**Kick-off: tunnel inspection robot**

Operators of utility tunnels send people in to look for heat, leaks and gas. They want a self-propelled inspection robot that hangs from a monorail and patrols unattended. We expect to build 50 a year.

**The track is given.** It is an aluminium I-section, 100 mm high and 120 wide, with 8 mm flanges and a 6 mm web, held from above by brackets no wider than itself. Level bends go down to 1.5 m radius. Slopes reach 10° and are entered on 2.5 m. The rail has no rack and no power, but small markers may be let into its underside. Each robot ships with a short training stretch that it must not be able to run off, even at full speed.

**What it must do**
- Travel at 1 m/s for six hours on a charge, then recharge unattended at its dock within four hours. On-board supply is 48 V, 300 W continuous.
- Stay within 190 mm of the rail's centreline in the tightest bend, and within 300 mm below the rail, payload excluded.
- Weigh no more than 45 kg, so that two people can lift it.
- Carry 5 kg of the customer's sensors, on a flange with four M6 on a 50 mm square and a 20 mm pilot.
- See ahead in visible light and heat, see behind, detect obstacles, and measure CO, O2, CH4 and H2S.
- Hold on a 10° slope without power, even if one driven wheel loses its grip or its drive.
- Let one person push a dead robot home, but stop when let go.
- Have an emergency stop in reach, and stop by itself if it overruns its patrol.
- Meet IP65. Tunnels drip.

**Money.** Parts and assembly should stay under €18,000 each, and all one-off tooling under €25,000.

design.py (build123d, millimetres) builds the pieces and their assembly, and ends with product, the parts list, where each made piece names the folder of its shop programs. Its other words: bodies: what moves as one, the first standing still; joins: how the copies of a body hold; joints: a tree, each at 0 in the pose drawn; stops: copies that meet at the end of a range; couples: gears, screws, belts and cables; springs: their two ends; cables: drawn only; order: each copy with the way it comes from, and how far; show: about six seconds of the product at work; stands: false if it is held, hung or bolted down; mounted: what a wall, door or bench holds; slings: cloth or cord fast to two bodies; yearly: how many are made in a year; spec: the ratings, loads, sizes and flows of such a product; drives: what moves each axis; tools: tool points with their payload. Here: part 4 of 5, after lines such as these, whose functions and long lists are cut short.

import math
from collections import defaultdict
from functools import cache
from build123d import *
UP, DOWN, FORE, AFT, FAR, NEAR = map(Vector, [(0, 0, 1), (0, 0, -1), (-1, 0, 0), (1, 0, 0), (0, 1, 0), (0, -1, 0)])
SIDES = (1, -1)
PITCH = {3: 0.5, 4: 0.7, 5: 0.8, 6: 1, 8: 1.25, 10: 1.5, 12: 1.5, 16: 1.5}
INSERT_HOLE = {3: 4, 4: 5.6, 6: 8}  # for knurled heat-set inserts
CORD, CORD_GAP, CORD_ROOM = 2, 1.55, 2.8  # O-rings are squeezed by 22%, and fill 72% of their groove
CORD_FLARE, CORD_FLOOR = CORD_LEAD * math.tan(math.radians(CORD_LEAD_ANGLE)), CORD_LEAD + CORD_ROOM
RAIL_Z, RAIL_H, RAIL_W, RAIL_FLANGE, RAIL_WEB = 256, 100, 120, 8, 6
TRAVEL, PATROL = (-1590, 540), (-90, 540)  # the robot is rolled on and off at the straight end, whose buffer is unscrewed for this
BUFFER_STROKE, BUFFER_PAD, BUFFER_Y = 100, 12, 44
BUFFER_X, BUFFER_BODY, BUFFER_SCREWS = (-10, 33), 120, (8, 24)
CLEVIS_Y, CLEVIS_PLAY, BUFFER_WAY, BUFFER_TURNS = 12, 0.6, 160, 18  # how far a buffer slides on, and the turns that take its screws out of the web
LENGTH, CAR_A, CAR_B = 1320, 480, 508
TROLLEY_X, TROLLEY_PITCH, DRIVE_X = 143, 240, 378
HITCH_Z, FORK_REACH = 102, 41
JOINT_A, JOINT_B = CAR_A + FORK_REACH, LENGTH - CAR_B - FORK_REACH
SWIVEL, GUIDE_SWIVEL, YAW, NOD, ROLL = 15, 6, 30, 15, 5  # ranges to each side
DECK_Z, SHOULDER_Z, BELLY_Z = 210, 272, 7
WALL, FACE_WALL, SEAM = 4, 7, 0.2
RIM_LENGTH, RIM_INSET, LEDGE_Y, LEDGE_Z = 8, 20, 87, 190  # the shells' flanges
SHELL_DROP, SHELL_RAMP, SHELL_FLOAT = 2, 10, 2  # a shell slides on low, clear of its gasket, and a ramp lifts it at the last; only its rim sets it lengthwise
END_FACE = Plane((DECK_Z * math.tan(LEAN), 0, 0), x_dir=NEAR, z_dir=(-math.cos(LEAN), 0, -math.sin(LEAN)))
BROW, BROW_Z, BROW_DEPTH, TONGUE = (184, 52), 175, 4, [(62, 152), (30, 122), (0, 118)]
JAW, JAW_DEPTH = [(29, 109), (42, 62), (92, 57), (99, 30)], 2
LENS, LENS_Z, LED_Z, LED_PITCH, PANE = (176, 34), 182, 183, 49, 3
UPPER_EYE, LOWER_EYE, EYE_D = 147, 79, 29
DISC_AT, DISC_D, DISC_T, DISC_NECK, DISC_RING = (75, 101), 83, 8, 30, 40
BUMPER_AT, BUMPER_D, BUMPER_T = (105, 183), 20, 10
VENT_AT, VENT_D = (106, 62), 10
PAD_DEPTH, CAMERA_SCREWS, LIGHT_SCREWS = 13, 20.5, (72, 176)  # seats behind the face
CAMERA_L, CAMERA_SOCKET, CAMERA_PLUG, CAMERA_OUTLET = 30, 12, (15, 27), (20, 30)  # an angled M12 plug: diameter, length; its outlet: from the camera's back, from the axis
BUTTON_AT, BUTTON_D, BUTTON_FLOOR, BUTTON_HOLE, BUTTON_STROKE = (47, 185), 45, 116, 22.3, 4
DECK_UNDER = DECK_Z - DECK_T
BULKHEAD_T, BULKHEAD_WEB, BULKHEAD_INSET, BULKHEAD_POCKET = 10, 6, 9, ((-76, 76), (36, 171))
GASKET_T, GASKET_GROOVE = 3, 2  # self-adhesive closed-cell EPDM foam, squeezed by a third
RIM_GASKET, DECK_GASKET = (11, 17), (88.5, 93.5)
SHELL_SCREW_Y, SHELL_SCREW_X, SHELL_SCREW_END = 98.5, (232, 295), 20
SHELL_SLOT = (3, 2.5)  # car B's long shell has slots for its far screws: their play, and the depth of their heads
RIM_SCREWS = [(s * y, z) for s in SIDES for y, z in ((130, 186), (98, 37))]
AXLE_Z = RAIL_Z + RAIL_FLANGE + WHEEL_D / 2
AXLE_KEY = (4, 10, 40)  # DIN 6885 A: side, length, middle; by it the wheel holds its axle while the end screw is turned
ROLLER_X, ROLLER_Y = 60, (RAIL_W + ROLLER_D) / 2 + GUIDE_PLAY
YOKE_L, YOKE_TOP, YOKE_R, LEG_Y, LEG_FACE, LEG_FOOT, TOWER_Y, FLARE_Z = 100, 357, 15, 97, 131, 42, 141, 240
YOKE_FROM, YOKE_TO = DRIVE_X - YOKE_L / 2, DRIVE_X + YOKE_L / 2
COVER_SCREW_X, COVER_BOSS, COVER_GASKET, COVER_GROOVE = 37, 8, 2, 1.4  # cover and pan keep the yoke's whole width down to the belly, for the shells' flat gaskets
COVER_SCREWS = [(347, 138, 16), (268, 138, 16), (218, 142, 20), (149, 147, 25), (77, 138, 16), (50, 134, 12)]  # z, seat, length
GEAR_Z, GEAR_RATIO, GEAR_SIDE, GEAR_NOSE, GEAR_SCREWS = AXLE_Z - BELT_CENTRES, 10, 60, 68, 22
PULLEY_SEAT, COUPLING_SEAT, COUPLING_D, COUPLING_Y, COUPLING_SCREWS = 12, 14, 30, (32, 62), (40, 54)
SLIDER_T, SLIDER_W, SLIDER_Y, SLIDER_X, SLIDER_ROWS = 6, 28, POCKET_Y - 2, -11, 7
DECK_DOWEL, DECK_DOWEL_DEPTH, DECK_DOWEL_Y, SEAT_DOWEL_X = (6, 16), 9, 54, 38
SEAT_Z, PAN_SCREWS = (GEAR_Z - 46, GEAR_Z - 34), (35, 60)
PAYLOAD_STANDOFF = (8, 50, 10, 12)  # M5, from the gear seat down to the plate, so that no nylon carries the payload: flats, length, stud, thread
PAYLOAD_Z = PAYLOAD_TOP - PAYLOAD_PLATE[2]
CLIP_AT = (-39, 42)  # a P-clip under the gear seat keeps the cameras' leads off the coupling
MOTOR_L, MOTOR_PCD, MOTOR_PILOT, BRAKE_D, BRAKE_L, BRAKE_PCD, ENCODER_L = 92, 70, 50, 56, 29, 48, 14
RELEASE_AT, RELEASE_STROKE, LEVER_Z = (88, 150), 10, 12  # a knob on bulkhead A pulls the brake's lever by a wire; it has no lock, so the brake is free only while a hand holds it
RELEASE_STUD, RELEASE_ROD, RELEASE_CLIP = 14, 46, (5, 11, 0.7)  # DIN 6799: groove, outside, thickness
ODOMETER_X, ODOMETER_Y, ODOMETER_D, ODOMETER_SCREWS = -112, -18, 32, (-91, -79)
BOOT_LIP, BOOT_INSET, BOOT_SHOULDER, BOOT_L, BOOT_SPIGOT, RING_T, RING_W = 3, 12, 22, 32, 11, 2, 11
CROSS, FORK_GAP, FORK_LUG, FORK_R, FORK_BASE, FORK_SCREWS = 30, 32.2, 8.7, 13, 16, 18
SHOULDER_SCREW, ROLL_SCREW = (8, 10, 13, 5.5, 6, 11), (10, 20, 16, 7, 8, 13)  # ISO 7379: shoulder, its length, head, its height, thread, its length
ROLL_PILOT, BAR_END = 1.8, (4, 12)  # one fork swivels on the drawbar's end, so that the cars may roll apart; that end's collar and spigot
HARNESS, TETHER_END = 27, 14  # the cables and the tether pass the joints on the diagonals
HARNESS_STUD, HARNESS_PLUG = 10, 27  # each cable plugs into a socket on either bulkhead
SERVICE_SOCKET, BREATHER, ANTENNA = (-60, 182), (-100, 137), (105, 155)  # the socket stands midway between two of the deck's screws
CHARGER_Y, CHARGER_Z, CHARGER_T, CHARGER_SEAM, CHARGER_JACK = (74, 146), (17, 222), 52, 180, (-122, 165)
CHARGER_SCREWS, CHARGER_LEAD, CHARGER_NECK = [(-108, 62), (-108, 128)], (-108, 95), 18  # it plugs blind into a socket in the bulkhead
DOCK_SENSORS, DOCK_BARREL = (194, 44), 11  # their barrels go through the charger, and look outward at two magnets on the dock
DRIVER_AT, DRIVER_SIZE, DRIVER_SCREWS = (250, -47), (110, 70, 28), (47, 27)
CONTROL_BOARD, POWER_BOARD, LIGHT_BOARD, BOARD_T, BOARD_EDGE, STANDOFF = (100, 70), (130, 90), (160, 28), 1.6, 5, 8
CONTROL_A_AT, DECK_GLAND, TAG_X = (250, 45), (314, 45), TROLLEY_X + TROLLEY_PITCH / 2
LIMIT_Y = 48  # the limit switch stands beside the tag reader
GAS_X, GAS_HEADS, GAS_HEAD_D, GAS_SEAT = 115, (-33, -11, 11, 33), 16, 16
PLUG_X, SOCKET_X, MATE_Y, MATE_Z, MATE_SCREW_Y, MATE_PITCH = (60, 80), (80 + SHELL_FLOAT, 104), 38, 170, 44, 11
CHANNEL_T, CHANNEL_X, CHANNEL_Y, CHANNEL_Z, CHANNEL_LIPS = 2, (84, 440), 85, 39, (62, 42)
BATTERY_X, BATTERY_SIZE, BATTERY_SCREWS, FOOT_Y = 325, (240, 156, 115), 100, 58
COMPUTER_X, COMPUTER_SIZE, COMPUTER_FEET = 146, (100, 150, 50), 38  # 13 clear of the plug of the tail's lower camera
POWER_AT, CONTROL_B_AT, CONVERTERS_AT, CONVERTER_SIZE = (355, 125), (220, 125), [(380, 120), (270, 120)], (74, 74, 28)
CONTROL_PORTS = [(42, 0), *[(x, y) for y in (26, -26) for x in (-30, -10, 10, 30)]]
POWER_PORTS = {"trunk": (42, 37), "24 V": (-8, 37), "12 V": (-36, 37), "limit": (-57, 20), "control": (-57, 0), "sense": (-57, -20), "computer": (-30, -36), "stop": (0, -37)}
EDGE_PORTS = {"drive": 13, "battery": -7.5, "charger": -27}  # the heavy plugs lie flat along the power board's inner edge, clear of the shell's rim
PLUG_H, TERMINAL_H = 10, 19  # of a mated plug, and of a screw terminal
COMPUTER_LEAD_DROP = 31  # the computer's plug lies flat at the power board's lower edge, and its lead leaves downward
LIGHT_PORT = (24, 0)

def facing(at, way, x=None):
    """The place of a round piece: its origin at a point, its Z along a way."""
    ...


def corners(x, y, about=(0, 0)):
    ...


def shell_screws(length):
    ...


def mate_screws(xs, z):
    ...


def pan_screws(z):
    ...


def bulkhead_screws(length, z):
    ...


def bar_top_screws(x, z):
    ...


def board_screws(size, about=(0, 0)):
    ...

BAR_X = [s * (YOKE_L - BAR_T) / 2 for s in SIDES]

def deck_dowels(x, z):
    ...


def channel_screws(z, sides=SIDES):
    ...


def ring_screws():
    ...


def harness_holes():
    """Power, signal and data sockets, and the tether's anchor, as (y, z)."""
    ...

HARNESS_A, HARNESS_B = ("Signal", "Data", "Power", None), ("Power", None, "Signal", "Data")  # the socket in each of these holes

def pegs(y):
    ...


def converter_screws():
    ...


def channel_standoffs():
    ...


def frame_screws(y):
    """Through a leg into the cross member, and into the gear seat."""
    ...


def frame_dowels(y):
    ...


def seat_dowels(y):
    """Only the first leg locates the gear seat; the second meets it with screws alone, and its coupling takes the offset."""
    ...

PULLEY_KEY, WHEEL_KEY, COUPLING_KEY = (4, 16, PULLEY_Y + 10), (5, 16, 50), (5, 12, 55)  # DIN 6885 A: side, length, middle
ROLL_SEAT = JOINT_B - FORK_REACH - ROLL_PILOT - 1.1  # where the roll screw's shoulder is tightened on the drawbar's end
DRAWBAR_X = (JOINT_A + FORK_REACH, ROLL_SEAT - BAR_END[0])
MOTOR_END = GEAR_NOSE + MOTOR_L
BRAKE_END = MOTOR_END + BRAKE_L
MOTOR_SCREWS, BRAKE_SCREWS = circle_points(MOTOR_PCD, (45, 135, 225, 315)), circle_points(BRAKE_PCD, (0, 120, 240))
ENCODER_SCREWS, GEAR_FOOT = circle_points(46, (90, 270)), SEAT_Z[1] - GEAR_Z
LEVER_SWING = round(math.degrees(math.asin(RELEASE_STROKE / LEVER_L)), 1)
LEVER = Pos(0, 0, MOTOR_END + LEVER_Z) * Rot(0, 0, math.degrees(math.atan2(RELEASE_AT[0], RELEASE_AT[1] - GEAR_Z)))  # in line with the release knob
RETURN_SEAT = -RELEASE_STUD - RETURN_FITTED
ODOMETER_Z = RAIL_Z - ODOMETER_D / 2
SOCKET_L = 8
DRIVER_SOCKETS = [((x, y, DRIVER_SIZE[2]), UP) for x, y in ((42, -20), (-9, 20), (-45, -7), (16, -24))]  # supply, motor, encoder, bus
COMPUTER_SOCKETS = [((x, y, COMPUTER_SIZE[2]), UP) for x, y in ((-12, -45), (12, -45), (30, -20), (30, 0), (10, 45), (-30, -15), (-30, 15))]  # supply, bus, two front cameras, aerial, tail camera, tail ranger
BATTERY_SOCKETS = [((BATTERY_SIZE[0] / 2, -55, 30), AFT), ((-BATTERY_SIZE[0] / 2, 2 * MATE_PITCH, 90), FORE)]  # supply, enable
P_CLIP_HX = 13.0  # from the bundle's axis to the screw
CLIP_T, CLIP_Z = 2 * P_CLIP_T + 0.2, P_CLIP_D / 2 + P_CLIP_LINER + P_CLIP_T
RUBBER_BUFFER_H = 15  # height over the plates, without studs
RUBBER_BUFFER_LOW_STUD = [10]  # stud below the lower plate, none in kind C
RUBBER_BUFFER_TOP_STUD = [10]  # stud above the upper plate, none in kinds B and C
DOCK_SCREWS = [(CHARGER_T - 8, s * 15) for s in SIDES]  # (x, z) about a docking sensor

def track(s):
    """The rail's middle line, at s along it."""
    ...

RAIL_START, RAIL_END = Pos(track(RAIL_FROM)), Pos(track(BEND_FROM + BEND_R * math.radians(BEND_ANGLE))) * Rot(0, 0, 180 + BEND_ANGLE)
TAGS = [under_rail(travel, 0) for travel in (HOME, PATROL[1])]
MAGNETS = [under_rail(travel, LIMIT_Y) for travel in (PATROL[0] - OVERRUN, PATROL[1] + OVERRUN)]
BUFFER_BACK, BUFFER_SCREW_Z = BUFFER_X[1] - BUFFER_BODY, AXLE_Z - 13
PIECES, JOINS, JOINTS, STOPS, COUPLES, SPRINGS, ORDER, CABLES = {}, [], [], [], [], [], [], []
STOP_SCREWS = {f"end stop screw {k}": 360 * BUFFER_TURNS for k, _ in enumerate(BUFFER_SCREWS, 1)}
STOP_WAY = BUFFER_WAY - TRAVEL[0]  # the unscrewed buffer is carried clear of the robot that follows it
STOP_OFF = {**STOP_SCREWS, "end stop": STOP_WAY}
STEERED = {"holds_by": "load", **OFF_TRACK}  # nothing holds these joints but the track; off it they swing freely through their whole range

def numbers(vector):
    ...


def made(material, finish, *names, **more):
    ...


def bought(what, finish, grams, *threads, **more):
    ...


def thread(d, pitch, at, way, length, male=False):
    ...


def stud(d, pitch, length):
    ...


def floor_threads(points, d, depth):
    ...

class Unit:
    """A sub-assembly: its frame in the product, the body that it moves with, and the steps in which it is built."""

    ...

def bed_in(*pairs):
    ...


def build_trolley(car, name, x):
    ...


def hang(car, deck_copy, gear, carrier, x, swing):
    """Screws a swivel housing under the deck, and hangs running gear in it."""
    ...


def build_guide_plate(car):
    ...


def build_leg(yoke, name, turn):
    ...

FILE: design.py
def build_drive(yoke):
    """Gearbox, motor, brake and encoder on their seat."""
    unit = yoke.part("drive", facing((0, 0, GEAR_Z), FORE, UP))
    case, sun, output = unit.new("Gearbox case"), unit.new("Gearbox input", body="motor rotor"), unit.new("Gearbox output", body="gear shaft")
    unit.put([case, sun, output])
    unit.put([unit.new("Motor stator"), rotor := unit.new("Motor rotor", body="motor rotor")], UP * 35)
    unit.screws("Cap screw", 5, 16, [(x, y, GEAR_NOSE + 7) for x, y in MOTOR_SCREWS], UP)
    unit.put([unit.new("Brake body"), unit.new("Brake disc", body="motor rotor"), unit.new("Brake lever", LEVER, "brake lever")], UP * 45)
    unit.screws("Cap screw", 3, 35, [(x, y, BRAKE_END) for x, y in BRAKE_SCREWS], UP)
    unit.put([unit.new("Encoder case"), disc := unit.new("Encoder disc", body="motor rotor")], UP * 15)
    JOINS.append([disc, rotor, "press"])  # the encoder's hub is clamped on the shaft as sold
    unit.screws("Cap screw", 3, 8, [(x, y, BRAKE_END + 3) for x, y in ENCODER_SCREWS], UP)
    seat = yoke.part("gear seat")
    plate = seat.fit("Gear seat")
    seat.take(unit, UP * 10)
    seat.screws("Cap screw", 5, 20, [(x, y, SEAT_Z[0]) for x, y in corners(GEAR_SCREWS, GEAR_SCREWS)], DOWN)
    for s in SIDES:
        seat.fit("Shaft coupling", facing((0, 0, GEAR_Z), FAR * s, UP), FAR * s * 20, body="gear shaft")
    seat.several("Dowel", seat_dowels(LEG_Y - 6), FAR, FAR * 10, plate)
    yoke.hinge("gear shaft", yoke.body, (0, 0, GEAR_Z), FAR)
    yoke.hinge("motor rotor", yoke.body, (-GEAR_NOSE, 0, GEAR_Z), FORE)
    lever = unit.part("lever", LEVER)
    lever.hinge("brake lever", yoke.body, (0, 0, 0), FAR, range=[0, LEVER_SWING])
    # The brake reaches either wheel through solid shafts, so one belt and one tyre hold the robot; in the tightest bend each tread creeps by 3%
    COUPLES.append({"follows": "motor rotor", "drive": "gear shaft", "ratio": GEAR_RATIO, "between": [sun, output], "unit": True})
    return seat


def build_yoke(car):
    yoke = car.part("yoke", Pos(DRIVE_X, 0, 0))
    yoke.steps = car.steps
    for s, name in zip(SIDES, ("left", "right")):
        if s < 0:
            yoke.take(build_drive(yoke), NEAR * 30)
            yoke.screws("Cap screw", 5, 30, frame_screws(LEG_Y + 20)[4:], FAR)
        yoke.take(build_leg(yoke, name, 90 - 90 * s), FAR * s * 90)
        yoke.screws("Cap screw", 5, 30, frame_screws(s * (LEG_Y + 20))[: 4 if s > 0 else 6], FAR * s)
    for s in SIDES:
        yoke.several("Set screw", [(0, s * y, GEAR_Z - COUPLING_SEAT / 2 - 7.99) for y in COUPLING_SCREWS], DOWN, DOWN * 40, body="gear shaft")
    for k, turn in enumerate((0, 180), 1):
        side = yoke.part("cover", Rot(0, 0, turn))
        side.steps = car.steps
        side.stick("Yoke gasket", Pos(0, LEG_FACE, 0), FAR * 10, f"Yoke leg-{k}")
        side.fit("Yoke cover", Location(), FAR * 10)
        for z, seat, length in COVER_SCREWS:
            side.screws("Button screw", 5, length, [(s * COVER_SCREW_X, seat, z) for s in SIDES], FAR)


def add_studs(face, shell, piece, at, depth):
    places = [(s * at[0], at[1], -depth) for s in SIDES]
    face.inserts(6, places, UP, shell)
    face.several(piece, places, UP, UP * 12)


def add_deck_socket(car):
    car.fit("Deck socket", Location(), DOWN * 10)
    car.screws("Button screw", 3, 10, mate_screws(SOCKET_X, DECK_UNDER - 3), DOWN)


def add_end_face(unit, shell, upper, lower):
    """Lights, vents, windows and what looks through them."""
    face = unit.part("face", Location(END_FACE))
    face.steps = unit.steps
    for piece, depth in (("Light lens", BROW_DEPTH), ("Upper window", BROW_DEPTH), ("Lower window", JAW_DEPTH)):
        JOINS.append([face.fit(piece, Pos(0, 0, -depth), UP * 10), shell, "glue"])
    face.inserts(3, [(s * LIGHT_SCREWS[0], LIGHT_SCREWS[1], -PAD_DEPTH) for s in SIDES], DOWN, shell)
    face.fit("Light board", Pos(0, LED_Z, -PAD_DEPTH - BOARD_T), DOWN * 10, NEAR * 70, DOWN * 370)
    face.screws("Button screw", 3, 6, [(s * LIGHT_SCREWS[0], LIGHT_SCREWS[1], -PAD_DEPTH - BOARD_T) for s in SIDES], DOWN)
    for piece, z, outlet in ((upper, UPPER_EYE, NEAR), (lower, LOWER_EYE, AFT)):
        face.inserts(3, [(s * CAMERA_SCREWS, z, -PAD_DEPTH) for s in SIDES], DOWN, shell)
        face.fit("Camera O-ring", Pos(0, z, CORD_FLOOR - CORD_ROOM / 2 - PAD_DEPTH), DOWN * 6)
        face.fit(piece, Pos(0, z, -PAD_DEPTH), DOWN * 20)
        face.screws("Button screw", 3, 8, [(s * CAMERA_SCREWS, z, -PAD_DEPTH - 3) for s in SIDES], DOWN)
        face.fit("Camera plug", facing((0, z, -PAD_DEPTH - CAMERA_L), DOWN, outlet), DOWN * 12)
    add_studs(face, shell, "Vent plug", VENT_AT, 2.5)
    return face


def bond_shell(unit, name):
    """End panel, belly and both sides; gives the end panel, the belly, and the sides by their Y."""
    end = unit.fit(f"{name} panel")
    unit.inserts(3, mate_screws(PLUG_X, LEDGE_Z), DOWN, end)
    unit.fit("Shell plug", Location(), DOWN * 10)
    unit.screws("Button screw", 3, 8, mate_screws(PLUG_X, LEDGE_Z - 3), DOWN)
    belly = unit.fit(f"{name} belly", Location(), AFT * 30)
    near = -1 if name == "Nose" else 1
    sides = {s: unit.fit(f"{'Near' if s == near else 'Far'} {name.lower()} side", Location(), FAR * s * 50) for s in SIDES}
    JOINS.extend([[belly, end, "glue"], *[[side, other, "glue"] for side in sides.values() for other in (end, belly)]])
    for s, side in sides.items():
        unit.inserts(4, [(x, s * SHELL_SCREW_Y, DECK_UNDER) for x in SHELL_SCREW_X], UP, side)
    return end, belly, sides


def add_board(unit, piece, size, place):
    on = unit.part(piece, place)
    on.steps = unit.steps
    on.fit(piece, Location(), UP * 10)
    on.screws("Button screw", 3, 6, [(x, y, BOARD_T) for x, y in board_screws(size)], UP)
    return on


def build_nose(car):
    unit = car.part("nose")
    shell, belly, _ = bond_shell(unit, "Nose")
    face = add_end_face(unit, shell, "Camera", "Thermal camera")
    for s in SIDES:
        face.fit("Ranger O-ring", Pos(s * DISC_AT[0], DISC_AT[1], CORD / 2 - CORD_GAP), UP * 5)
        face.fit("Ranger", Pos(s * DISC_AT[0], DISC_AT[1], 0), UP * 30)
        face.fit("Ranger nut", Pos(s * DISC_AT[0], DISC_AT[1], -FACE_WALL - 5), DOWN * 25)
    add_studs(face, shell, "Bumper", BUMPER_AT, 0)
    unit.inserts(4, [(GAS_X + s * 18, 0, GAS_SEAT) for s in SIDES], UP, belly)
    unit.several("Gas head O-ring", [(GAS_X, y, GAS_SEAT - CORD_FLOOR + CORD_ROOM / 2) for y in GAS_HEADS], UP, UP * 6)
    unit.fit("Gas module", Pos(GAS_X, 0, GAS_SEAT), UP * 20)
    unit.screws("Button screw", 4, 10, [(GAS_X + s * 18, 0, GAS_SEAT + 3) for s in SIDES], UP)
    unit.stick("Nose gasket", Pos(0, 0, DECK_UNDER - GASKET_GROOVE), UP * 5, shell)
    unit.stick("Rim gasket", Pos(YOKE_FROM - SEAM - GASKET_GROOVE, 0, 0), AFT * 5, belly)
    return unit, face


def add_bulkhead_rim(unit, shell, length):
    unit.inserts(4, [(length - BULKHEAD_T, y, z) for y, z in RIM_SCREWS], AFT, shell)
    unit.inserts(4, [(x, y, DECK_UNDER) for x, y in shell_screws(length)[4:]], UP, shell)
    unit.stick("Rim gasket", Pos(length - BULKHEAD_T - GASKET_GROOVE, 0, 0), AFT * 15, shell)


def build_rear(car):
    unit = car.part("rear")
    shell = unit.fit("Rear shell")
    add_bulkhead_rim(unit, shell, CAR_A)
    unit.stick("Rim gasket", Pos(YOKE_TO + SEAM + GASKET_GROOVE - GASKET_T, 0, 0), FORE * 5, shell)
    for s in SIDES:
        unit.stick("Ledge gasket", Pos(0, s * sum(DECK_GASKET) / 2, DECK_UNDER - GASKET_GROOVE), UP * 5, shell)
    return unit


def build_tail(car):
    unit = car.part("shell")
    tail, belly, sides = bond_shell(unit, "Tail")
    face = add_end_face(unit, tail, "Tail ranger", "Camera")
    seat = facing((BUTTON_AT[0], BUTTON_FLOOR, BUTTON_AT[1]), FAR)
    unit.put([unit.new("Button body", seat), unit.new("Button head", seat, "stop button")], FAR * 40)
    unit.fit("Button nut", seat * Pos(0, 0, -WALL - 5), NEAR * 28, DOWN * 60, AFT * 360)
    unit.slide("stop button", car.body, seat.position, NEAR, BUTTON_STROKE)
    waist = unit.fit("Waist shell", Location(), AFT * 20)
    JOINS.extend([waist, panel, "glue"] for panel in (belly, *sides.values()))
    for name, s in zip(("Near", "Far"), SIDES):
        JOINS.extend([unit.fit(f"{name} {piece}", Location(), FAR * s * 10), sides[s], "glue"] for piece in ("badge", "inset"))
    add_bulkhead_rim(unit, waist, CAR_B)
    unit.stick("Tail gasket", Pos(0, 0, DECK_UNDER - GASKET_GROOVE), UP * 5, tail)
    return unit, face


def build_car_a():
    car = Unit("Car A", Location(), "car A")
    plate = car.fit("Deck A")
    add_deck_socket(car)
    car.several("Deck dowel", deck_dowels(DRIVE_X, DECK_Z - DECK_DOWEL[1]), UP, UP * 20, plate)
    frame = car.part("cross member", Pos(DRIVE_X, 0, 0))
    member = frame.fit("Cross member")
    for s in SIDES:
        frame.several("Dowel", frame_dowels(s * (LEG_Y - 6)), FAR * s, FAR * s * 10, member)
    car.take(frame, DOWN * 15)
    car.screws("Sunk screw", 5, 20, [at for x in BAR_X for at in bar_top_screws(DRIVE_X + x, DECK_Z)], UP, sealed=True)
    driver = car.part("servo drive", facing((*DRIVER_AT, DECK_UNDER), DOWN, AFT))
    car.put([driver.new("Servo drive")], DOWN * 10)
    car.screws("Sunk screw", 4, 16, [(x, y, DECK_Z) for x, y in corners(*DRIVER_SCREWS, DRIVER_AT)], UP, sealed=True)
    car.several("Hexagon standoff", [(x, y, DECK_UNDER) for x, y in board_screws(CONTROL_BOARD, CONTROL_A_AT)], DOWN, DOWN * 10)
    control = add_board(car, "Control board", CONTROL_BOARD, facing((*CONTROL_A_AT, DECK_UNDER - STANDOFF), DOWN, AFT))
    car.several("Gland M12", [(*DECK_GLAND, DECK_UNDER)], DOWN, DOWN * 10)
    hang(car, plate, *build_trolley(car, "trolley 1", TROLLEY_X), TROLLEY_X, SWIVEL)
    guide, carrier = build_guide_plate(car)
    hang(car, plate, guide, carrier, DRIVE_X, GUIDE_SWIVEL)
    build_yoke(car)
    car.take(build_rear(car), (AFT + DOWN) * SHELL_DROP, AFT * 60)
    car.screws("Sunk screw", 4, 16, [(x, y, DECK_Z) for x, y in shell_screws(CAR_A)[4:]], UP)
    return car, guide, driver, control


def slide_on(car, shell, way):
    car.take(shell, FORE * SHELL_RAMP + DOWN * SHELL_DROP, FORE * way)


def add_rim_screws(car, length):
    car.screws("Sunk screw", 4, 16, [(length, y, z) for y, z in RIM_SCREWS], AFT, sealed=True)


def close_car_a(car):
    """The bulkhead's leads and the release wire are laid and plugged while nose and belly are open."""
    car.screws("Sunk screw", 4, 20, bulkhead_screws(CAR_A, DECK_Z), UP)
    add_rim_screws(car, CAR_A)
    yoke = car.part("under the yoke", Pos(DRIVE_X, 0, 0))
    yoke.steps = car.steps
    yoke.put([yoke.new(f"P-clip {piece}", facing((*CLIP_AT, SEAT_Z[0]), DOWN, NEAR)) for piece in ("band", "liner")], DOWN * 10)
    yoke.screws("Button screw", 5, 10, [(CLIP_AT[0], CLIP_AT[1] - P_CLIP_HX, SEAT_Z[0] - CLIP_T)], DOWN)
    yoke.several("Payload standoff", pan_screws(SEAT_Z[0]), DOWN, DOWN * 15)
    pan = yoke.part("pan")
    pan.stick("Payload plate", Location(), DOWN * 10, pan.fit("Belly pan"))
    yoke.take(pan, (FORE + DOWN) * SHELL_DROP, DOWN * 60)
    yoke.screws("Sunk screw", 5, 12, pan_screws(PAYLOAD_Z), DOWN, sealed=True)
    nose, face = build_nose(car)
    slide_on(car, nose, 300)
    car.screws("Sunk screw", 4, 16, [(x, y, DECK_Z) for x, y in shell_screws(CAR_A)[:4]], UP)
    return face


def close_car_b(car):
    """The bulkhead's leads are plugged before the shell goes on; the charger plugs in from outside."""
    car.screws("Sunk screw", 4, 20, bulkhead_screws(CAR_B, DECK_Z), UP)
    shell, face = build_tail(car)
    slide_on(car, shell, 470)
    add_rim_screws(car, CAR_B)
    car.screws("Sunk screw", 4, 16, [(x, y, DECK_Z) for x, y in shell_screws(CAR_B)[4:]], UP)
    car.screws("Button screw", 4, 12, [(x, y, DECK_Z - SHELL_SLOT[1]) for x, y in shell_screws(CAR_B)[:4]], UP)
    car.take(build_charger(car), AFT * 16, NEAR * 130)
    car.screws("Cap screw", 5, 50, [(CAR_B + CHARGER_T - 11, y, z) for y, z in CHARGER_SCREWS], AFT, way_in=[AFT * 65, NEAR * 100])
    return face


def build_car_b():
    car = Unit("Car B", Pos(LENGTH, 0, 0) * Rot(0, 0, 180), "car B")
    plate = car.fit("Deck B")
    add_deck_socket(car)
    for s, piece in zip(SIDES, ("Converter channel", "Board channel")):
        side = car.part(piece)
        sheet = side.fit(piece)
        side.several("Clinch nut", channel_screws(DECK_UNDER - CHANNEL_T, [s]), DOWN, DOWN * 5, sheet)
        side.several("Clinch standoff", pegs(s * (CHANNEL_Y - CHANNEL_T)), FAR * s, NEAR * s * 12, sheet)
        for name in ("Front edge strip", "Upper edge strip"):
            strip = side.new(name, Pos(0, CHANNEL_Y if s > 0 else CHANNEL_T - CHANNEL_Y, 0))
            side.steps.append({"put": [strip], "in_place": "wound"})  # cut from the roll, and pushed on along the edge
        if s > 0:
            side.several("Clinch nut", [(x, CHANNEL_Y - CHANNEL_T, z) for x, z in converter_screws()], NEAR, NEAR * 5, sheet)
            for volts, (x, z) in zip((24, 12), CONVERTERS_AT):
                side.fit(f"Converter {volts} V", facing((x, CHANNEL_Y, z), FAR, AFT), FAR * 10)
            side.screws("Button screw", 4, 8, [(x, CHANNEL_Y + 3, z) for x, z in converter_screws()], FAR)
        else:
            side.several("Clinch standoff", [(x, CHANNEL_T - CHANNEL_Y, z) for x, z in channel_standoffs()], NEAR, FAR * 12, sheet)
            boards = [add_board(side, name, size, facing((x, -CHANNEL_Y - STANDOFF, z), NEAR, AFT))
                      for name, size, (x, z) in (("Power board", POWER_BOARD, POWER_AT), ("Control board", CONTROL_BOARD, CONTROL_B_AT))]
        car.take(side, DOWN * 10)
    car.screws("Sunk screw", 4, 12, channel_screws(DECK_Z), UP, sealed=True)
    car.fit("Tag reader", Pos(TAG_X, 0, DECK_Z), UP * 20)
    car.fit("Limit switch", Pos(TAG_X, LIMIT_Y, DECK_Z), UP * 20)
    for name, x in (("trolley 3", TROLLEY_X), ("trolley 2", TROLLEY_X + TROLLEY_PITCH)):
        hang(car, plate, *build_trolley(car, name, x), x, SWIVEL)
    floor = CHANNEL_Z + CHANNEL_T
    battery = car.part("battery", Pos(BATTERY_X, 0, floor))
    car.put([battery.new("Battery")], FORE * 400)
    car.screws("Button screw", 5, 10, [(x, y, CHANNEL_Z) for x, y in corners(BATTERY_SCREWS, FOOT_Y, (BATTERY_X, 0))], DOWN)
    computer = car.part("computer", Pos(COMPUTER_X, 0, floor + RUBBER_BUFFER_H))
    computer.fit("Computer")
    for at in corners(COMPUTER_FEET, FOOT_Y):
        computer.put([computer.new(f"Rubber buffer {piece}", Pos(*at, -RUBBER_BUFFER_H)) for piece in ("lower plate", "rubber body", "upper plate")], DOWN * 12)
    car.take(computer, UP * 12, FORE * 120)
    car.several("Locknut M4", [(x, y, CHANNEL_Z) for x, y in corners(COMPUTER_FEET, FOOT_Y, (COMPUTER_X, 0))], DOWN, DOWN * 10)
    return car, battery, computer, *boards


def add_fork(unit, piece, *moves):
    fork = unit.fit(piece, Location(), *moves)
    for way in (UP, DOWN):
        JOINS.append([unit.fit("Fork bush", facing(way * CROSS / 2 + way * 0.1, way), -way * 11, AFT * 30), fork, "press"])
    return fork


def build_bulkhead(car, piece, length, sockets, neighbours):
    end = car.part("bulkhead", Pos(length, 0, 0))
    plate = end.fit(piece)
    bed_in(*[(plate, other) for other in neighbours])
    for (y, z), kind in zip(harness_holes(), sockets):
        for fitting in (f"{kind} socket", f"{kind} plug") if kind else ("Tether end",):
            end.several(fitting, [(0, y, z)], AFT, AFT * 12)
    return end


def add_brake_release(end):
    unit, knob = end.part("brake release", facing((0, *RELEASE_AT), AFT, UP)), "brake release"
    unit.put([unit.new("Release body"), unit.new("Release knob", body=knob)])
    spring = unit.fit("Release spring", Pos(0, 0, RETURN_SEAT), DOWN * (RELEASE_ROD - RELEASE_STUD + 1))
    unit.fit("Release clip", Pos(0, 0, RETURN_SEAT - RELEASE_CLIP[2]), FORE * 12, body=knob)
    end.take(unit, AFT * (RELEASE_ROD + 1))
    unit.slide(knob, end.body, (0, 0, 0), UP, RELEASE_STROKE)
    SPRINGS.append({"copy": spring, "from": [end.body, unit.point((0, 0, -RELEASE_STUD))], "to": [knob, unit.point((0, 0, RETURN_SEAT))]})
    COUPLES.append({"follows": "brake lever", "drive": "brake release", "ratio": LEVER_SWING / RELEASE_STROKE, "cable": True})


def add_roll_fork(bar, tube, place):
    """It swivels on a shoulder screw in the drawbar's end."""
    JOINS.append([bar.fit("Drawbar end", facing((ROLL_SEAT, 0, 0), AFT), AFT * 15), tube, "weld"])
    unit = bar.part("roll fork", place, "roll fork")
    fork = add_fork(unit, "Roll fork")
    for x, way in ((-ROLL_PILOT - 1, AFT), (FORK_BASE + 1, FORE)):
        unit.several("Rocker bush", [(x - FORK_REACH, 0, 0)], way, -way * 50, fork)
    bar.take(unit, AFT * 10)
    bar.fit("Roll screw", facing((ROLL_SEAT, 0, 0), AFT), AFT * 75)

def build_coupling(car_a, car_b):
    bar = Unit("Drawbar", Pos(0, 0, HITCH_Z), "drawbar")
    tube, feet = bar.fit("Drawbar", Pos(DRAWBAR_X[0], 0, 0)), {}
    for end, x, out in (("A", JOINT_A, FORE), ("B", JOINT_B, AFT)):
        inner, outer = bar.part("inner fork", facing((x, 0, 0), FAR, out)), bar.part(f"outer fork {end}", facing((x, 0, 0), UP, -out), f"car {end}")
        inner.steps = bar.steps
        if end == "A":
            JOINS.append([add_fork(inner, "Fork", AFT * 10), tube, "weld"])  # welded before its bushes go in
        else:
            add_roll_fork(bar, tube, facing((x, 0, 0), FAR, out))
        feet[f"car {end}"] = add_fork(outer, "Fork")
        bar.fit("Cross", Pos(x, 0, 0), out * 30, body=f"cross {end}")
        for axis in (FAR, UP):
            if axis == UP:
                bar.take(outer, out * 35)
            for way in (axis, -axis):
                bar.fit("Shoulder screw", facing(Vector(x, 0, 0) + way * CROSS / 2, way), way * 25, body=f"cross {end}")
    for name, on, moves, x, axis, swing in (("yaw A", "car A", "cross A", JOINT_A, UP, YAW), ("pitch A", "cross A", "drawbar", JOINT_A, FAR, NOD), ("roll", "drawbar", "roll fork", JOINT_B, AFT, ROLL),
                                            ("pitch B", "roll fork", "cross B", JOINT_B, FAR, NOD), ("yaw B", "cross B", "car B", JOINT_B, UP, YAW)):
        bar.hinge(name, on, (x, 0, 0), axis, moves=moves, range=[-swing, swing], **STEERED)
    link, ends, flanges = Unit("Coupling", Location(), "drawbar"), [], []
    link.take(bar)
    for car, piece, length, sockets, fittings in ((car_a, "Bulkhead A", CAR_A, HARNESS_A, {"Service socket": SERVICE_SOCKET, "Breather": BREATHER}), (car_b, "Bulkhead B", CAR_B, HARNESS_B, {"Aerial": ANTENNA})):
        end = build_bulkhead(car, piece, length, sockets, (f"Deck {piece[-1]}-1", feet[car.body]))
        for fitting, at in fittings.items():
            end.several(fitting, [(0, *at)], AFT, AFT * 20)
        if car is car_a:
            add_brake_release(end)
        else:
            end.several("Charger socket", [(-BULKHEAD_T, *CHARGER_LEAD)], FORE, FORE * 12)
        boot = end.part("flange", facing((0, 0, HITCH_Z), AFT, FAR))
        ends.append((end, boot))
        flanges.append(boot.fit("Bellows flange"))
        boot.fit("Flange ring", Pos(0, 0, BOOT_LIP), UP * 45)
    sleeve = link.part("bellows", facing(((JOINT_A + JOINT_B) / 2, 0, HITCH_Z), AFT))
    bellows = sleeve.fit("Bellows")
    for end, boot in ends:
        sleeve.take(boot, (DOWN if end.body == "car A" else UP) * 15)
    JOINS.extend([bellows, flange, "glue"] for flange in flanges)
    link.take(sleeve, AFT * 350)
    for end, boot in ends:
        link.take(end, (FORE if end.body == "car A" else AFT) * 40)
        end.steps = boot.steps = link.steps
        end.screws("Cap screw", 6, 16, [(-BULKHEAD_WEB, 0, HITCH_Z + s * FORK_SCREWS) for s in SIDES], FORE)
        for s in SIDES:
            boot.screws("Button screw", 3, 10, [(x, y, BOOT_LIP + RING_T) for x, y in ring_screws() if s * x > 0], UP, way_in=[UP * 50, AFT * s * 200])
    return link


def build_charger(car):
    unit = car.part("charger", Pos(CAR_B, 0, 0))
    unit.fit("Charger")
    unit.several("Charger O-ring", [(CORD / 2 - CORD_GAP, *CHARGER_LEAD)], AFT, FORE * 15)
    for at in DOCK_SENSORS:
        unit.fit("Docking sensor", Pos(0, -CHARGER_Y[0], at), FAR * 75)
        unit.screws("Cap screw", 4, 20, [(x, 13 - CHARGER_Y[0], z + at) for x, z in DOCK_SCREWS], FAR)
    return unit


def build_track(unit):
    rail = unit.fit("Rail")
    for piece, places in (("Track tag", TAGS), ("Limit magnet", MAGNETS)):
        for place in places:
            unit.stick(piece, place * Pos(0, 0, 0.5), DOWN * 10, rail)
    return rail


def add_buffer(robot, name, place, body, screw_bodies):
    """Bolted through the rail's web."""
    end = robot.part(name, place, body)
    end.steps = robot.steps
    end.put([end.new("Rail buffer"), end.new("Buffer ram", body=name)], FORE * BUFFER_WAY)
    end.slide(name, body, (0, 0, AXLE_Z), FORE, BUFFER_STROKE, holds_by="load")
    for x, screw in zip(BUFFER_SCREWS, screw_bodies):
        at = (x, -CLEVIS_Y, BUFFER_SCREW_Z)
        end.screws("Cap screw", 6, 25, [at], NEAR, screw, [NEAR * 80])
        if screw != body:
            end.hinge(screw, body, at, NEAR, type="screw", pitch=PITCH[6], range=[0, STOP_SCREWS[screw]], comes_out=True)
    return end


robot = Unit("Robot", Location(), "rail")
RAIL = build_track(overhead := robot.part("track"))
# The track is a straight slide only up to 80: beyond, car B is in the bend, and its swivels and the coupling follow as through_bend gives them
JOINTS.append({"name": "travel", "type": "slide", "on": "rail", "moves": "car A", "at": [DRIVE_X, 0, RAIL_Z], "axis": [1, 0, 0], "range": list(TRAVEL), "comes_out": True, "after": STOP_OFF})
car_a, guide, driver, control_a = build_car_a()
car_b, battery, computer, power, control_b = build_car_b()
robot.take(car_a)
car_a.steps = robot.steps
robot.take(build_coupling(car_a, car_b), AFT * 50)
nose_face = close_car_a(car_a)
robot.take(car_b, UP * 5, AFT * 100)
car_b.steps = robot.steps
tail_face = close_car_b(car_b)
robot.take(overhead, AFT * -TRAVEL[0])
add_buffer(robot, "far buffer", RAIL_END, "rail", ["rail"] * len(BUFFER_SCREWS))
end_stop = add_buffer(robot, "near buffer", RAIL_START, "end stop", STOP_SCREWS)
end_stop.slide("end stop", "rail", (0, 0, AXLE_Z), FORE, STOP_WAY, comes_out=True, after=STOP_SCREWS)
ORDER += robot.steps

# ---------------------------------------------------------------- cables

BEND = 3.7  # least radius, in diameters


def cable(d, finish, *legs):
    """A cable along corners, each rounded to its least radius."""
    way_points = [point for leg in legs for point in leg]
    ways = [(b - a).normalized() for (_, a), (_, b) in zip(way_points, way_points[1:])]
    through = [(*way_points[0], ways[0])]
    for (body, corner), before, after in zip(way_points[1:], ways, ways[1:]):
        reach = BEND * d * math.tan(math.radians(before.get_angle(after)) / 2)
        if reach > 0.5:
            through += [(body, corner - before * reach, before), (body, corner + after * reach, after)]
        else:
            through.append((body, corner, after))
    through.append((*way_points[-1], ways[-1]))
    CABLES.append({"d": d, "finish": finish, "through": [[body, numbers(at), numbers(way)] for body, at, way in through]})


def port(board, at, rise):
    """From a plug on a board, straight up."""
    return board.via((*at, BOARD_T), (*at, BOARD_T + rise))


def plugged(board, at, d, high=PLUG_H):
    """From a plug on a board, with the least rise in which a lead of diameter d turns."""
    return port(board, at, high + math.ceil(BEND * d))


def edge_port(name, x):
    """From a flat plug on the power board, along the car to x."""
    return power.via(*[(along, EDGE_PORTS[name], BOARD_T + 4) for along in (POWER_BOARD[0] / 2 - 10, x - POWER_AT[0])])


def socket(unit, sockets, k, rise):
    at, way = sockets[k]
    return unit.via(Vector(at) + way * SOCKET_L, Vector(at) + way * (SOCKET_L + rise))


def behind(face, at, depth, rise):
    return face.via((*at, -depth), (*at, -depth - rise))


def camera_lead(face, eye, outlet):
    """From a camera's plug, across the face."""
    middle = Vector(0, eye, -PAD_DEPTH - CAMERA_L - CAMERA_OUTLET[0])
    return face.via(*[middle + outlet * (CAMERA_OUTLET[1] + on) for on in (0, 16)])


def mate(car, xs, slot, z):
    """From one of the seven ways of a shell's plug or a deck's socket, down to z."""
    return car.via(*[(xs[1] - 6, slot * MATE_PITCH, height) for height in (MATE_Z, z)])


def through_bellows(y, z, middle, fitting=HARNESS_PLUG):
    """From car B's bulkhead to car A's: one turn round the drawbar, down to the radius middle, gives the slack."""
    radius, start, clear = math.hypot(y, z), math.atan2(z, y), FORK_REACH - 10
    turns = [(JOINT_B - clear - (JOINT_B - JOINT_A - 2 * clear) * k / 8, start + 2 * math.pi * k / 8, middle if 0 < k < 8 else radius) for k in range(9)]
    coil = drawbar.via(*[(x, r * math.cos(a), HITCH_Z + r * math.sin(a)) for x, a, r in turns])
    return [*car_b.via((CAR_B + fitting, -y, HITCH_Z + z)), *coil, *car_a.via((CAR_A + fitting, y, HITCH_Z + z))]


drawbar = Unit("Drawbar", Location(), "drawbar")
UPPER_HARNESS, LOWER_HARNESS = HITCH_Z + HARNESS, HITCH_Z - HARNESS
TRUNK_PORT, FRONT_PORTS, BACK_PORTS = CONTROL_PORTS[0], CONTROL_PORTS[1:5], CONTROL_PORTS[5:]
POWER_LEAD, SIGNAL_LEAD, DATA_LEAD = "#e07020 rubber", "black rubber", "#2f8f5a rubber"
INSIDE_A, INSIDE_B = CAR_A - HARNESS_STUD, CAR_B - HARNESS_STUD
# Between the cars, with a plug at either end
cable(7, POWER_LEAD, through_bellows(-HARNESS, HARNESS, 38))
cable(6, SIGNAL_LEAD, through_bellows(HARNESS, HARNESS, 38))
cable(6.5, DATA_LEAD, through_bellows(HARNESS, -HARNESS, 38))
cable(3, "stainless steel", through_bellows(-HARNESS, -HARNESS, 24, TETHER_END))
# From the bulkheads' sockets
cable(7, POWER_LEAD, car_a.via((INSIDE_A, -HARNESS, UPPER_HARNESS), (440, -HARNESS, UPPER_HARNESS), (416, -HARNESS, 139.5)), socket(driver, DRIVER_SOCKETS, 0, 26.5)[::-1])
cable(7, POWER_LEAD, edge_port("drive", 464), car_b.via((464, HARNESS, UPPER_HARNESS), (INSIDE_B, HARNESS, UPPER_HARNESS)))
cable(6, SIGNAL_LEAD, car_a.via((INSIDE_A, HARNESS, UPPER_HARNESS), (440, HARNESS, UPPER_HARNESS), (416, HARNESS, 140), (345, HARNESS, 140)), port(control_a, TRUNK_PORT, 52)[::-1])
cable(6, SIGNAL_LEAD, plugged(power, POWER_PORTS["trunk"], 6), car_b.via((474, -112, 170), (474, -HARNESS, 176), (474, -HARNESS, UPPER_HARNESS), (INSIDE_B, -HARNESS, UPPER_HARNESS)))
for k, s in enumerate((-1, 1)):  # both front cameras share the data socket
    y, z = HARNESS + 1.6 * s, LOWER_HARNESS + 1.6 * s
    cable(4.5, DATA_LEAD, car_a.via((INSIDE_A, y, z), (459, y, z), *[(x, y + CLIP_AT[1] - HARNESS, SEAT_Z[0] - CLIP_Z + z - LOWER_HARNESS) for x in (435, 190 - 20 * k)]), mate(car_a, SOCKET_X, -s, 92 - 9 * k)[::-1])
    cable(4.5, DATA_LEAD, socket(computer, COMPUTER_SOCKETS, 2 + k, 43 - 14 * k),
          car_b.via((176 + 6 * k, 50 + 12 * k, 162), (458 - 3 * s, 50 + 12 * k, 162), (458 - 3 * s, 50 + 12 * k, z + 12), (458 - 3 * s, -y, z), (INSIDE_B, -y, z)))
# In car A
cable(7, POWER_LEAD, car_a.via((DRIVE_X - MOTOR_END + 23, -9, 139.5)), socket(driver, DRIVER_SOCKETS, 1, 26.5)[::-1])
cable(4, DATA_LEAD, car_a.via((DRIVE_X - BRAKE_END - 10, 0, GEAR_Z + 24), (DRIVE_X - BRAKE_END - 10, 0, 146)), socket(driver, DRIVER_SOCKETS, 2, 20)[::-1])
cable(4, SIGNAL_LEAD, port(control_a, FRONT_PORTS[3], 43), socket(driver, DRIVER_SOCKETS, 3, 17)[::-1])
cable(3, SIGNAL_LEAD, plugged(control_a, BACK_PORTS[0], 3), car_a.via(*[(DRIVE_X - BRAKE_END + 5, y, z) for y, z in ((42, 170), (42, GEAR_Z), (BRAKE_D / 2, GEAR_Z))]))
cable(1.5, "stainless steel", [("brake lever", Vector(DRIVE_X - MOTOR_END - LEVER_Z, *RELEASE_AT)), ("brake release", Vector(CAR_A - RELEASE_ROD, *RELEASE_AT))])
cable(4, SIGNAL_LEAD, port(control_a, BACK_PORTS[1], 34), car_a.via((188, 54, 158), (160, 44, 128)), mate(car_a, SOCKET_X, 2, 128)[::-1])
cable(4, SIGNAL_LEAD, port(control_a, BACK_PORTS[2], 40), car_a.via((448, 71, 151), (448, SERVICE_SOCKET[0], 151), (448, *SERVICE_SOCKET), (CAR_A - 14, *SERVICE_SOCKET)))
cable(3, SIGNAL_LEAD, port(control_a, BACK_PORTS[3], 27), car_a.via((*DECK_GLAND, 165), (*DECK_GLAND, 222), (250, 52, 217)),
      guide.via((ODOMETER_X, 0, 217)), [("odometer arm", Vector(guide.point((ODOMETER_X, 0, ODOMETER_Z - 11))))])
for at, slot, z in zip(FRONT_PORTS, (-2, -3, 3), (154, 147, 140)):  # lights and both rangers
    cable(4, SIGNAL_LEAD, port(control_a, at, DECK_UNDER - STANDOFF - BOARD_T - z), car_a.via((170, 19, z)), mate(car_a, SOCKET_X, slot, z)[::-1])
# In car B: all keep 3 or more inside the opening of the shell's rim, which passes over them
cable(7, POWER_LEAD, socket(battery, BATTERY_SOCKETS, 0, 27), edge_port("battery", 480)[::-1])
cable(5, POWER_LEAD, car_b.via((CAR_B - BULKHEAD_T - 12, *CHARGER_LEAD), (474, *CHARGER_LEAD)), edge_port("charger", 445)[::-1])
for name, x, y, high, (converter_x, z) in zip(("24 V", "12 V"), (274, 226), (-116, -124), (180, 172), CONVERTERS_AT):
    cable(4, POWER_LEAD, plugged(power, POWER_PORTS[name], 4, TERMINAL_H), car_b.via((x, y, high), (x, 104, 178), (converter_x, 104, 178), (converter_x, 104, z + CONVERTER_SIZE[1] / 2)))
cable(4, SIGNAL_LEAD, plugged(power, POWER_PORTS["control"], 4), plugged(control_b, TRUNK_PORT, 4)[::-1])
cable(3, SIGNAL_LEAD, plugged(power, POWER_PORTS["sense"], 3), plugged(control_b, BACK_PORTS[3], 3)[::-1])
cable(3, SIGNAL_LEAD, plugged(power, POWER_PORTS["limit"], 3), car_b.via((283, -112, 172), (283, 20, 172), (TAG_X, LIMIT_Y, 172), (TAG_X, LIMIT_Y, DECK_Z - 14)))
cable(4, SIGNAL_LEAD, power.via(*[Vector(*POWER_PORTS["computer"], BOARD_T + 4) - Vector(0, drop) for drop in (0, COMPUTER_LEAD_DROP)]),
      car_b.via((134, -99, 58), (134, -99, 130)), socket(computer, COMPUTER_SOCKETS, 0, 16)[::-1])
cable(4, SIGNAL_LEAD, plugged(power, POWER_PORTS["stop"], 4), car_b.via((326, -112, 70), (114, -112, 70), (114, -120, 143), (118, 12, 143)), mate(car_b, SOCKET_X, 3, 143)[::-1])
cable(3, SIGNAL_LEAD, socket(battery, BATTERY_SOCKETS, 1, 20), mate(car_b, SOCKET_X, 2, 131)[::-1])
cable(4, SIGNAL_LEAD, plugged(control_b, FRONT_PORTS[3], 4), car_b.via((252, -114, 181), (TAG_X, 0, 180), (TAG_X, 0, DECK_Z - 14)))
cable(4, SIGNAL_LEAD, plugged(control_b, BACK_PORTS[1], 4), car_b.via((158, -116, 132)), socket(computer, COMPUTER_SOCKETS, 1, 18)[::-1])
cable(4, SIGNAL_LEAD, plugged(control_b, FRONT_PORTS[0], 4), car_b.via((130, -116, 151), (130, -50, 151)), mate(car_b, SOCKET_X, -2, 151)[::-1])
cable(3, SIGNAL_LEAD, socket(computer, COMPUTER_SOCKETS, 4, 27), car_b.via((156, 124, 141), (440, 124, 150), (470, *ANTENNA), (CAR_B - 14, *ANTENNA)))
for k, slot in ((5, -1), (6, 1)):
    cable(4, DATA_LEAD, socket(computer, COMPUTER_SOCKETS, k, 12), mate(car_b, SOCKET_X, slot, 155)[::-1])
# In the shells
for car, face in ((car_a, nose_face), (car_b, tail_face)):
    cable(4, DATA_LEAD, camera_lead(face, UPPER_EYE, NEAR), car.via((60, 30, 106), (60, 30, 135)), mate(car, PLUG_X, 1, 152)[::-1])
    cable(4, DATA_LEAD, camera_lead(face, LOWER_EYE, AFT), car.via((74, -46, 108)), mate(car, PLUG_X, -1, 138)[::-1])
    cable(4, SIGNAL_LEAD, behind(face, (LIGHT_PORT[0], LED_Z), PAD_DEPTH + BOARD_T, 22), car.via((42, -LIGHT_PORT[0], 150)), mate(car, PLUG_X, -2, 150)[::-1])
for s in SIDES:
    cable(4, SIGNAL_LEAD, behind(nose_face, (s * DISC_AT[0], DISC_AT[1]), 26, 24), mate(car_a, PLUG_X, -3 * s, 135)[::-1])
cable(4, SIGNAL_LEAD, car_a.via((GAS_X, 30, GAS_SEAT + 26 + SOCKET_L), (GAS_X, 30, 66), (78, 24, 95)), mate(car_a, PLUG_X, 2, 135)[::-1])
cable(5, SIGNAL_LEAD, car_b.via((BUTTON_AT[0], BUTTON_FLOOR - 30, BUTTON_AT[1]), (BUTTON_AT[0], 64, BUTTON_AT[1]), (BUTTON_AT[0], 64, 145)), mate(car_b, PLUG_X, 3, 145)[::-1])


def through_bend(travel):
    """Where the passive joints stand when car B has run into the bend."""
    def trolley_at(s):
        front, back = track(s - ROLLER_X), track(s + ROLLER_X)
        return (front + back) / 2, math.atan2(back.Y - front.Y, back.X - front.X)

    joint_a, overhang = Vector(JOINT_A + travel, 0), CAR_B + FORK_REACH - TROLLEY_X - TROLLEY_PITCH
    second = JOINT_B + overhang + travel
    third = second + TROLLEY_PITCH
    for _ in range(20):
        (p2, turn_2), (p3, turn_3) = trolley_at(second), trolley_at(third)
        along = (p3 - p2).normalized()
        bar = p2 - along * overhang - joint_a
        second += JOINT_B - JOINT_A - bar.length
        third += JOINT_B - JOINT_A - bar.length + TROLLEY_PITCH - (p3 - p2).length
    heading, swing = math.atan2(along.Y, along.X), math.atan2(bar.Y, bar.X)
    turns = {"yaw A": swing, "yaw B": heading - swing, "trolley 2": turn_2 - heading, "trolley 3": turn_3 - heading}
    return {"travel": travel, **{joint: round(math.degrees(turn), 3) + 0.0 for joint, turn in turns.items()}}


ALUMINIUM, STRONG_ALUMINIUM = "aluminium 6061-T6", "aluminium 7075-T6"
STAINLESS, FREE_CUTTING, SHAFT_STEEL = "stainless steel 304", "stainless steel 303", "alloy steel 42CrMo4"
SILVER, BLACK, DARK = "#d0d2d4 paint", "black plastic", "#3c3c3e paint"
GEARBOX = "right-angle planetary gearbox 10:1, 60 mm, solid through shaft with two ends 14 mm, 25 N m"
MOTOR = "brushless servo motor 60 mm, 48 V 200 W, 0.64 N m at 3000 rpm, 1.92 N m peak, 5.5 A"
BRAKE, ENCODER = "spring-applied brake 1 N m with hand release, 24 V 9 W, bore 8", "hollow-shaft encoder 17 bit, 5 V, bore 8"
ODOMETER, IDLER = "measuring wheel encoder, 100 mm a turn, 24 V", "smooth belt idler 40 x 18 on a stud M6 x 6, sealed bearings"
RELEASE, BUFFER = "pull knob with wire, M16, 10 mm stroke, non-locking, IP67", "hydraulic end buffer for the track, 100 mm stroke, 100 J, spring return"
CLIP, MOUNT = "P-clip 9 mm, band 12 wide, rubber-lined steel, M5", "rubber buffer mount 15 x 15 M4, two studs 10 mm"
BUTTON = "mushroom stop and power button 22 mm, 45 mm head, latching, 3 NC, 60 V 3 A, IP65"
CAMERA_STUD = thread(CAMERA_SOCKET, 1, (0, 0, -CAMERA_L), DOWN, SOCKET_L, male=True)
HARNESS_WAYS = {"Power": "2 poles 20 A", "Signal": "6 poles 4 A", "Data": "8 poles, shielded"}
PIECES.update({
    **made("PA12", SILVER, "Nose panel", "Nose belly", "Near nose side", "Far nose side", "Rear shell", "Waist shell", "Tail panel", "Tail belly", "Near tail side", "Far tail side"),
    **made("PA12", DARK, "Yoke cover", "Belly pan", "Bellows flange", "Near badge", "Far badge"),
    **made("PA12", "#e3c41c paint", "Near inset", "Far inset"),
    **made("acrylic", "clear", "Light lens"),
    **made("acrylic", "#2c2e30 plastic", "Upper window", "Lower window"),
    **made("foam", "black rubber", "Rim gasket", "Nose gasket", "Ledge gasket", "Tail gasket", "Yoke gasket", "Pan gasket"),  # closed-cell EPDM
    **made("rubber CR", "#38383a rubber", "Bellows"),
    **made("TPU", "#8c9a52 plastic", "Tyre"),
    **made("TPU", "#38383a plastic", "Drive tyre"),
    **made(ALUMINIUM, "aluminium", "Deck A", "Deck B", "Bulkhead A", "Bulkhead B", "Trolley base", "Wheel hub", "Swivel housing", "Cross member", "Gear seat", "Hub cap", "Guide plate", "Rocker", "Odometer arm"),
    **made(ALUMINIUM, "#3c3c3e anodised aluminium", "Payload plate", "Cheek", "Axle boss", "Yoke leg", "Shaft housing", "Drive hub"),
    **made(STRONG_ALUMINIUM, "aluminium", "Roller pin", "Roller sleeve", "Wheel axle", "Axle sleeve"),
    **made("aluminium 5052-H32", "aluminium", "Converter channel", "Board channel"),
    **made(FREE_CUTTING, "stainless steel", "Roller", "Roller washer", "End washer", "Swivel spacer", "Swivel sleeve", "Rocker pin", "Pressure axle", "Axle spacer", "Cross"),
    **made(STAINLESS, "stainless steel", "Drop stop", "Tensioner plate", "Flange ring", "Fork", "Roll fork", "Drawbar", "Drawbar end"),
    **made(SHAFT_STEEL, "zinc steel", "Wheel shaft", "Pulley shaft", "Kingpin"),
    **made("spring steel", "zinc steel", "Pressure spring", "Odometer spring", "Release spring"),
    **made("FR4", "green", "Control board", "Power board"),
    **made("FR4", "white", "Light board"),
    "Rail": bought("monorail track, aluminium I-section 100 x 120", "#8e9092 paint", 14850, material="aluminium 6063-T6"),
    "Rail buffer": bought(BUFFER, "#3c3c3e paint", 890, *[thread(6, 1, (x, RAIL_WEB / 2 + CLEVIS_PLAY, BUFFER_SCREW_Z), FAR, 16) for x in BUFFER_SCREWS]),
    "Buffer ram": bought(BUFFER, "steel", 380),
    "Track tag": bought("RFID tag 13.56 MHz for flush mounting in metal, 20 x 3", BLACK, 1.5),
    "Limit magnet": bought("disc magnet 10 x 3, neodymium, nickel-plated", "steel", 1.8),
    "Limit switch": bought("bistable magnetic limit switch, M16, 60 V 1 A, IP67", "#6a6c6e plastic", 35, stud(16, 1.5, 14)),
    **{f"{kind} bearing {ring} ring": {"bought": name} for kind, name in (("Roller", "BEARING 6901"), ("Wheel", "BEARING 6001"), ("Shaft", "BEARING 6202")) for ring in ("inner", "outer")},
    **{f"Swivel bearing {ring} ring": bought("angular contact ball bearing 7202-2RS 15 x 35 x 11, universally matched", "steel", grams) for ring, grams in (("inner", 15), ("outer", 30))},
    **{name: {"bought": size} for name, size in (("Dowel", "ISO2338 5x12"), ("Stop pin", "ISO2338 6x16"), ("Set screw", "ISO4026 M5x8"), ("Locknut M4", "ISO10511 M4"), ("Insert M3", "INSERT M3x5"),
                                                 ("Clinch nut", "CLINCH M4"), ("Clinch standoff", "STANDOFF M3x10"), ("Gland M12", "GLAND M12"), ("Deck dowel", "ISO2338 6x16"),
                                                 ("Washer M12", "ISO7089 M12"), ("Kingpin nut", "ISO4032 M12x1.5"), ("Release clip", "DIN6799 5"))},
    **{f"Insert M{d}": bought(f"knurled heat-set insert M{d} x 8, for a hole of {INSERT_HOLE[d]}, brass", "brass", grams, thread(d, PITCH[d], (0, 0, 0), DOWN, 8), material="brass") for d, grams in ((4, 1), (6, 1.8))},
    **{f"{kind} socket": bought(f"keyed panel socket M16 with leads, {ways}, IP67", "brass", 25, stud(16, 1.5, HARNESS_STUD), thread(14, 1, (0, 0, 3), UP, 8, male=True)) for kind, ways in HARNESS_WAYS.items()},
    **{f"{kind} plug": bought(f"keyed screw plug, moulded on its cable, {ways}, IP67", BLACK, 15, thread(14, 1, (0, 0, 3), UP, 8)) for kind, ways in HARNESS_WAYS.items()},
    **{f"{name} key": bought(f"parallel key DIN6885 A {key[0]} x {key[0]} x {key[1]}", "steel", grams, material="steel C45") for name, key, grams in (("Pulley", PULLEY_KEY, 2), ("Wheel", WHEEL_KEY, 3), ("Coupling", COUPLING_KEY, 2), ("Axle", AXLE_KEY, 1))},
    **{f"{name} O-ring": {"bought": f"ORING {bore}x{CORD}"} for name, bore in (("Camera", EYE_D), ("Ranger", DISC_RING), ("Gas head", GAS_HEAD_D), ("Charger", CHARGER_NECK))},
    **{f"{name} edge strip": bought("edge protector strip for 2 mm sheet, cut to length", "black rubber", grams, material="rubber EPDM") for name, grams in (("Front", 3), ("Upper", 2))},
    "P-clip band": bought(CLIP, "zinc steel", 5.2, material="zinc steel"),
    "P-clip liner": bought(CLIP, "black rubber", 1, material="rubber", flexible=True),
    "Shell plug": bought("floating rack-and-panel plug, 40 ways, shielded", BLACK, 35),
    "Deck socket": bought("rack-and-panel socket, 40 ways, shielded", BLACK, 45),
    "Washer M6": bought("heavy washer DIN 7349, 6.4 x 17 x 3", "stainless steel", 4.6, material=STAINLESS),
    "Split pin": bought("split pin ISO 1234, 2.5 x 20", "zinc steel", 0.7, set=True),
    "Jack screw": bought("hexagon screw M6 x 25, ISO 4017, stainless A2, with a polyamide locking patch", "stainless steel", 7, stud(6, 1, 25)),
    "Shoulder screw": bought("shoulder screw 8 x 10, M6, ISO 7379, stainless A2", "stainless steel", 11, stud(6, 1, SHOULDER_SCREW[5])),
    "Roll screw": bought("shoulder screw 10 x 20, M8, ISO 7379, stainless A2", "stainless steel", 27, stud(8, 1.25, ROLL_SCREW[5])),
    "Fork bush": bought("dry plain bush with collar, 8 x 10 x 9.5", "bronze", 2.5),
    "Rocker bush": bought("dry plain bush with collar, 10 x 12 x 9", "bronze", 3),
    "Shaft seal": bought("radial lip seal DIN 3760, 15 x 26 x 7", "black rubber", 5.5, material="rubber NBR"),
    "Swivel seal": bought("radial lip seal 25 x 35 x 4", "black rubber", 3.5, material="rubber NBR"),
    "Hexagon standoff": bought("hexagon standoff M3 x 8, male-female, brass", "brass", 1.6, stud(3, 0.5, 6), thread(3, 0.5, (0, 0, STANDOFF), DOWN, 6)),
    "Payload standoff": bought("hexagon standoff M5 x 50, male-female, stainless steel", "stainless steel", 21.5, stud(5, 0.8, PAYLOAD_STANDOFF[2]), thread(5, 0.8, (0, 0, PAYLOAD_STANDOFF[1]), DOWN, PAYLOAD_STANDOFF[3])),
    "Belt": bought("timing belt HTD 5M, 15 wide, endless, 540 long, 108 teeth", "black rubber", 27, material="rubber"),
    "Small pulley": bought("hubless timing pulley HTD 5M, 24 teeth, 15 mm belt, bore 12, keyway", "aluminium", 50, material=ALUMINIUM),
    "Large pulley": bought("hubless timing pulley HTD 5M, 30 teeth, 15 mm belt, bore 12, keyway", "aluminium", 85, material=ALUMINIUM),
    "Shaft coupling": bought("Oldham coupling 30 x 30, bored disc, bore 14 with keyway, 20 N m", "steel", 95, *[thread(5, 0.8, (-COUPLING_D / 2, 0, z), AFT, 8) for z in COUPLING_SCREWS]),
    "Idler stud": bought(IDLER, "steel", 17, stud(6, 1, SLIDER_T)),
    "Idler roller": bought(IDLER, "aluminium", 60),
    "Gearbox case": bought(GEARBOX, "aluminium", 1000, *[thread(5, 0.8, (x, y, GEAR_NOSE), DOWN, 12) for x, y in MOTOR_SCREWS],
                           *[thread(5, 0.8, (GEAR_FOOT, y, z), AFT, 11) for y, z in corners(GEAR_SCREWS, GEAR_SCREWS)]),
    "Gearbox input": bought(GEARBOX, "steel", 130),
    "Gearbox output": bought(GEARBOX, "steel", 370),
    "Motor stator": bought(MOTOR, "black paint", 750, *[thread(3, 0.5, (x, y, MOTOR_END), DOWN, 8) for x, y in BRAKE_SCREWS]),
    "Motor rotor": bought(MOTOR, "steel", 300),
    "Brake body": bought(BRAKE, "zinc steel", 305, *[thread(3, 0.5, (x, y, BRAKE_END), DOWN, 7) for x, y in ENCODER_SCREWS]),
    "Brake disc": bought(BRAKE, "blackened steel", 25),
    "Brake lever": bought(BRAKE, "zinc steel", 33),
    "Release body": bought(RELEASE, "stainless steel", 38, stud(16, 1.5, RELEASE_STUD)),
    "Release knob": bought(RELEASE, BLACK, 21),
    "Encoder case": bought(ENCODER, BLACK, 25),
    "Encoder disc": bought(ENCODER, "steel", 8),
    "Odometer case": bought(ODOMETER, BLACK, 45),
    "Odometer wheel": bought(ODOMETER, "black rubber", 20, material="rubber NBR"),
    "Servo drive": bought("servo drive 48 V, 10 A, 20 A peak, CANopen, safe torque off", "#2a4a7a paint", 280, *floor_threads(corners(*DRIVER_SCREWS), 4, 10)),
    "Battery": bought("lithium iron phosphate battery 48 V 15 Ah with protection board, thermistor and enable input, 30 A", "#2a5fa8 plastic", 6200, *floor_threads(corners(BATTERY_SCREWS, FOOT_Y), 5, 10)),
    "Computer": bought("sealed fanless computer with radio, CAN and PoE, 12 V 25 W", "aluminium", 750, *floor_threads(corners(COMPUTER_FEET, FOOT_Y), 4, 12)),
    "Rubber buffer lower plate": bought(MOUNT, "zinc steel", 2.9, stud(4, 0.7, *RUBBER_BUFFER_LOW_STUD), material="zinc steel"),
    "Rubber buffer rubber body": bought(MOUNT, "black rubber", 2.4, material="rubber, 55 shore a", flexible=True),
    "Rubber buffer upper plate": bought(MOUNT, "zinc steel", 2.9, thread(4, 0.7, (0, 0, RUBBER_BUFFER_H), UP, *RUBBER_BUFFER_TOP_STUD, male=True), material="zinc steel"),
    "Converter 24 V": bought("sealed DC-DC converter 48 V to 24 V, 3 A", "aluminium", 240),
    "Converter 12 V": bought("sealed DC-DC converter 48 V to 12 V, 5 A", "aluminium", 240),
    "Charger": bought("inductive charging receiver 54.6 V 5 A, IP67", "#b4b4b2 paint", 900, *[thread(4, 0.7, (x, -CHARGER_Y[0], z + at), NEAR, 10) for at in DOCK_SENSORS for x, z in DOCK_SCREWS]),
    "Docking sensor": bought("magnetic docking sensor 24 V, 40 mm range, plugs into the receiver", "#c4c4c4 paint", 60),
    "Charger socket": bought("blind-mate panel socket M16 with leads, 4 poles 10 A", BLACK, 15, stud(16, 1.5, 8)),
    "Camera": bought("network camera module 1080p, PoE 3 W, sealed lens barrel", "#303234 plastic", 70, CAMERA_STUD),
    "Thermal camera": bought("thermal camera module 384 x 288, PoE 2 W, sealed lens barrel", "#303234 plastic", 80, CAMERA_STUD),
    "Tail ranger": bought("time-of-flight range camera, USB 5 V 2 W, sealed lens barrel", "#303234 plastic", 60, CAMERA_STUD),
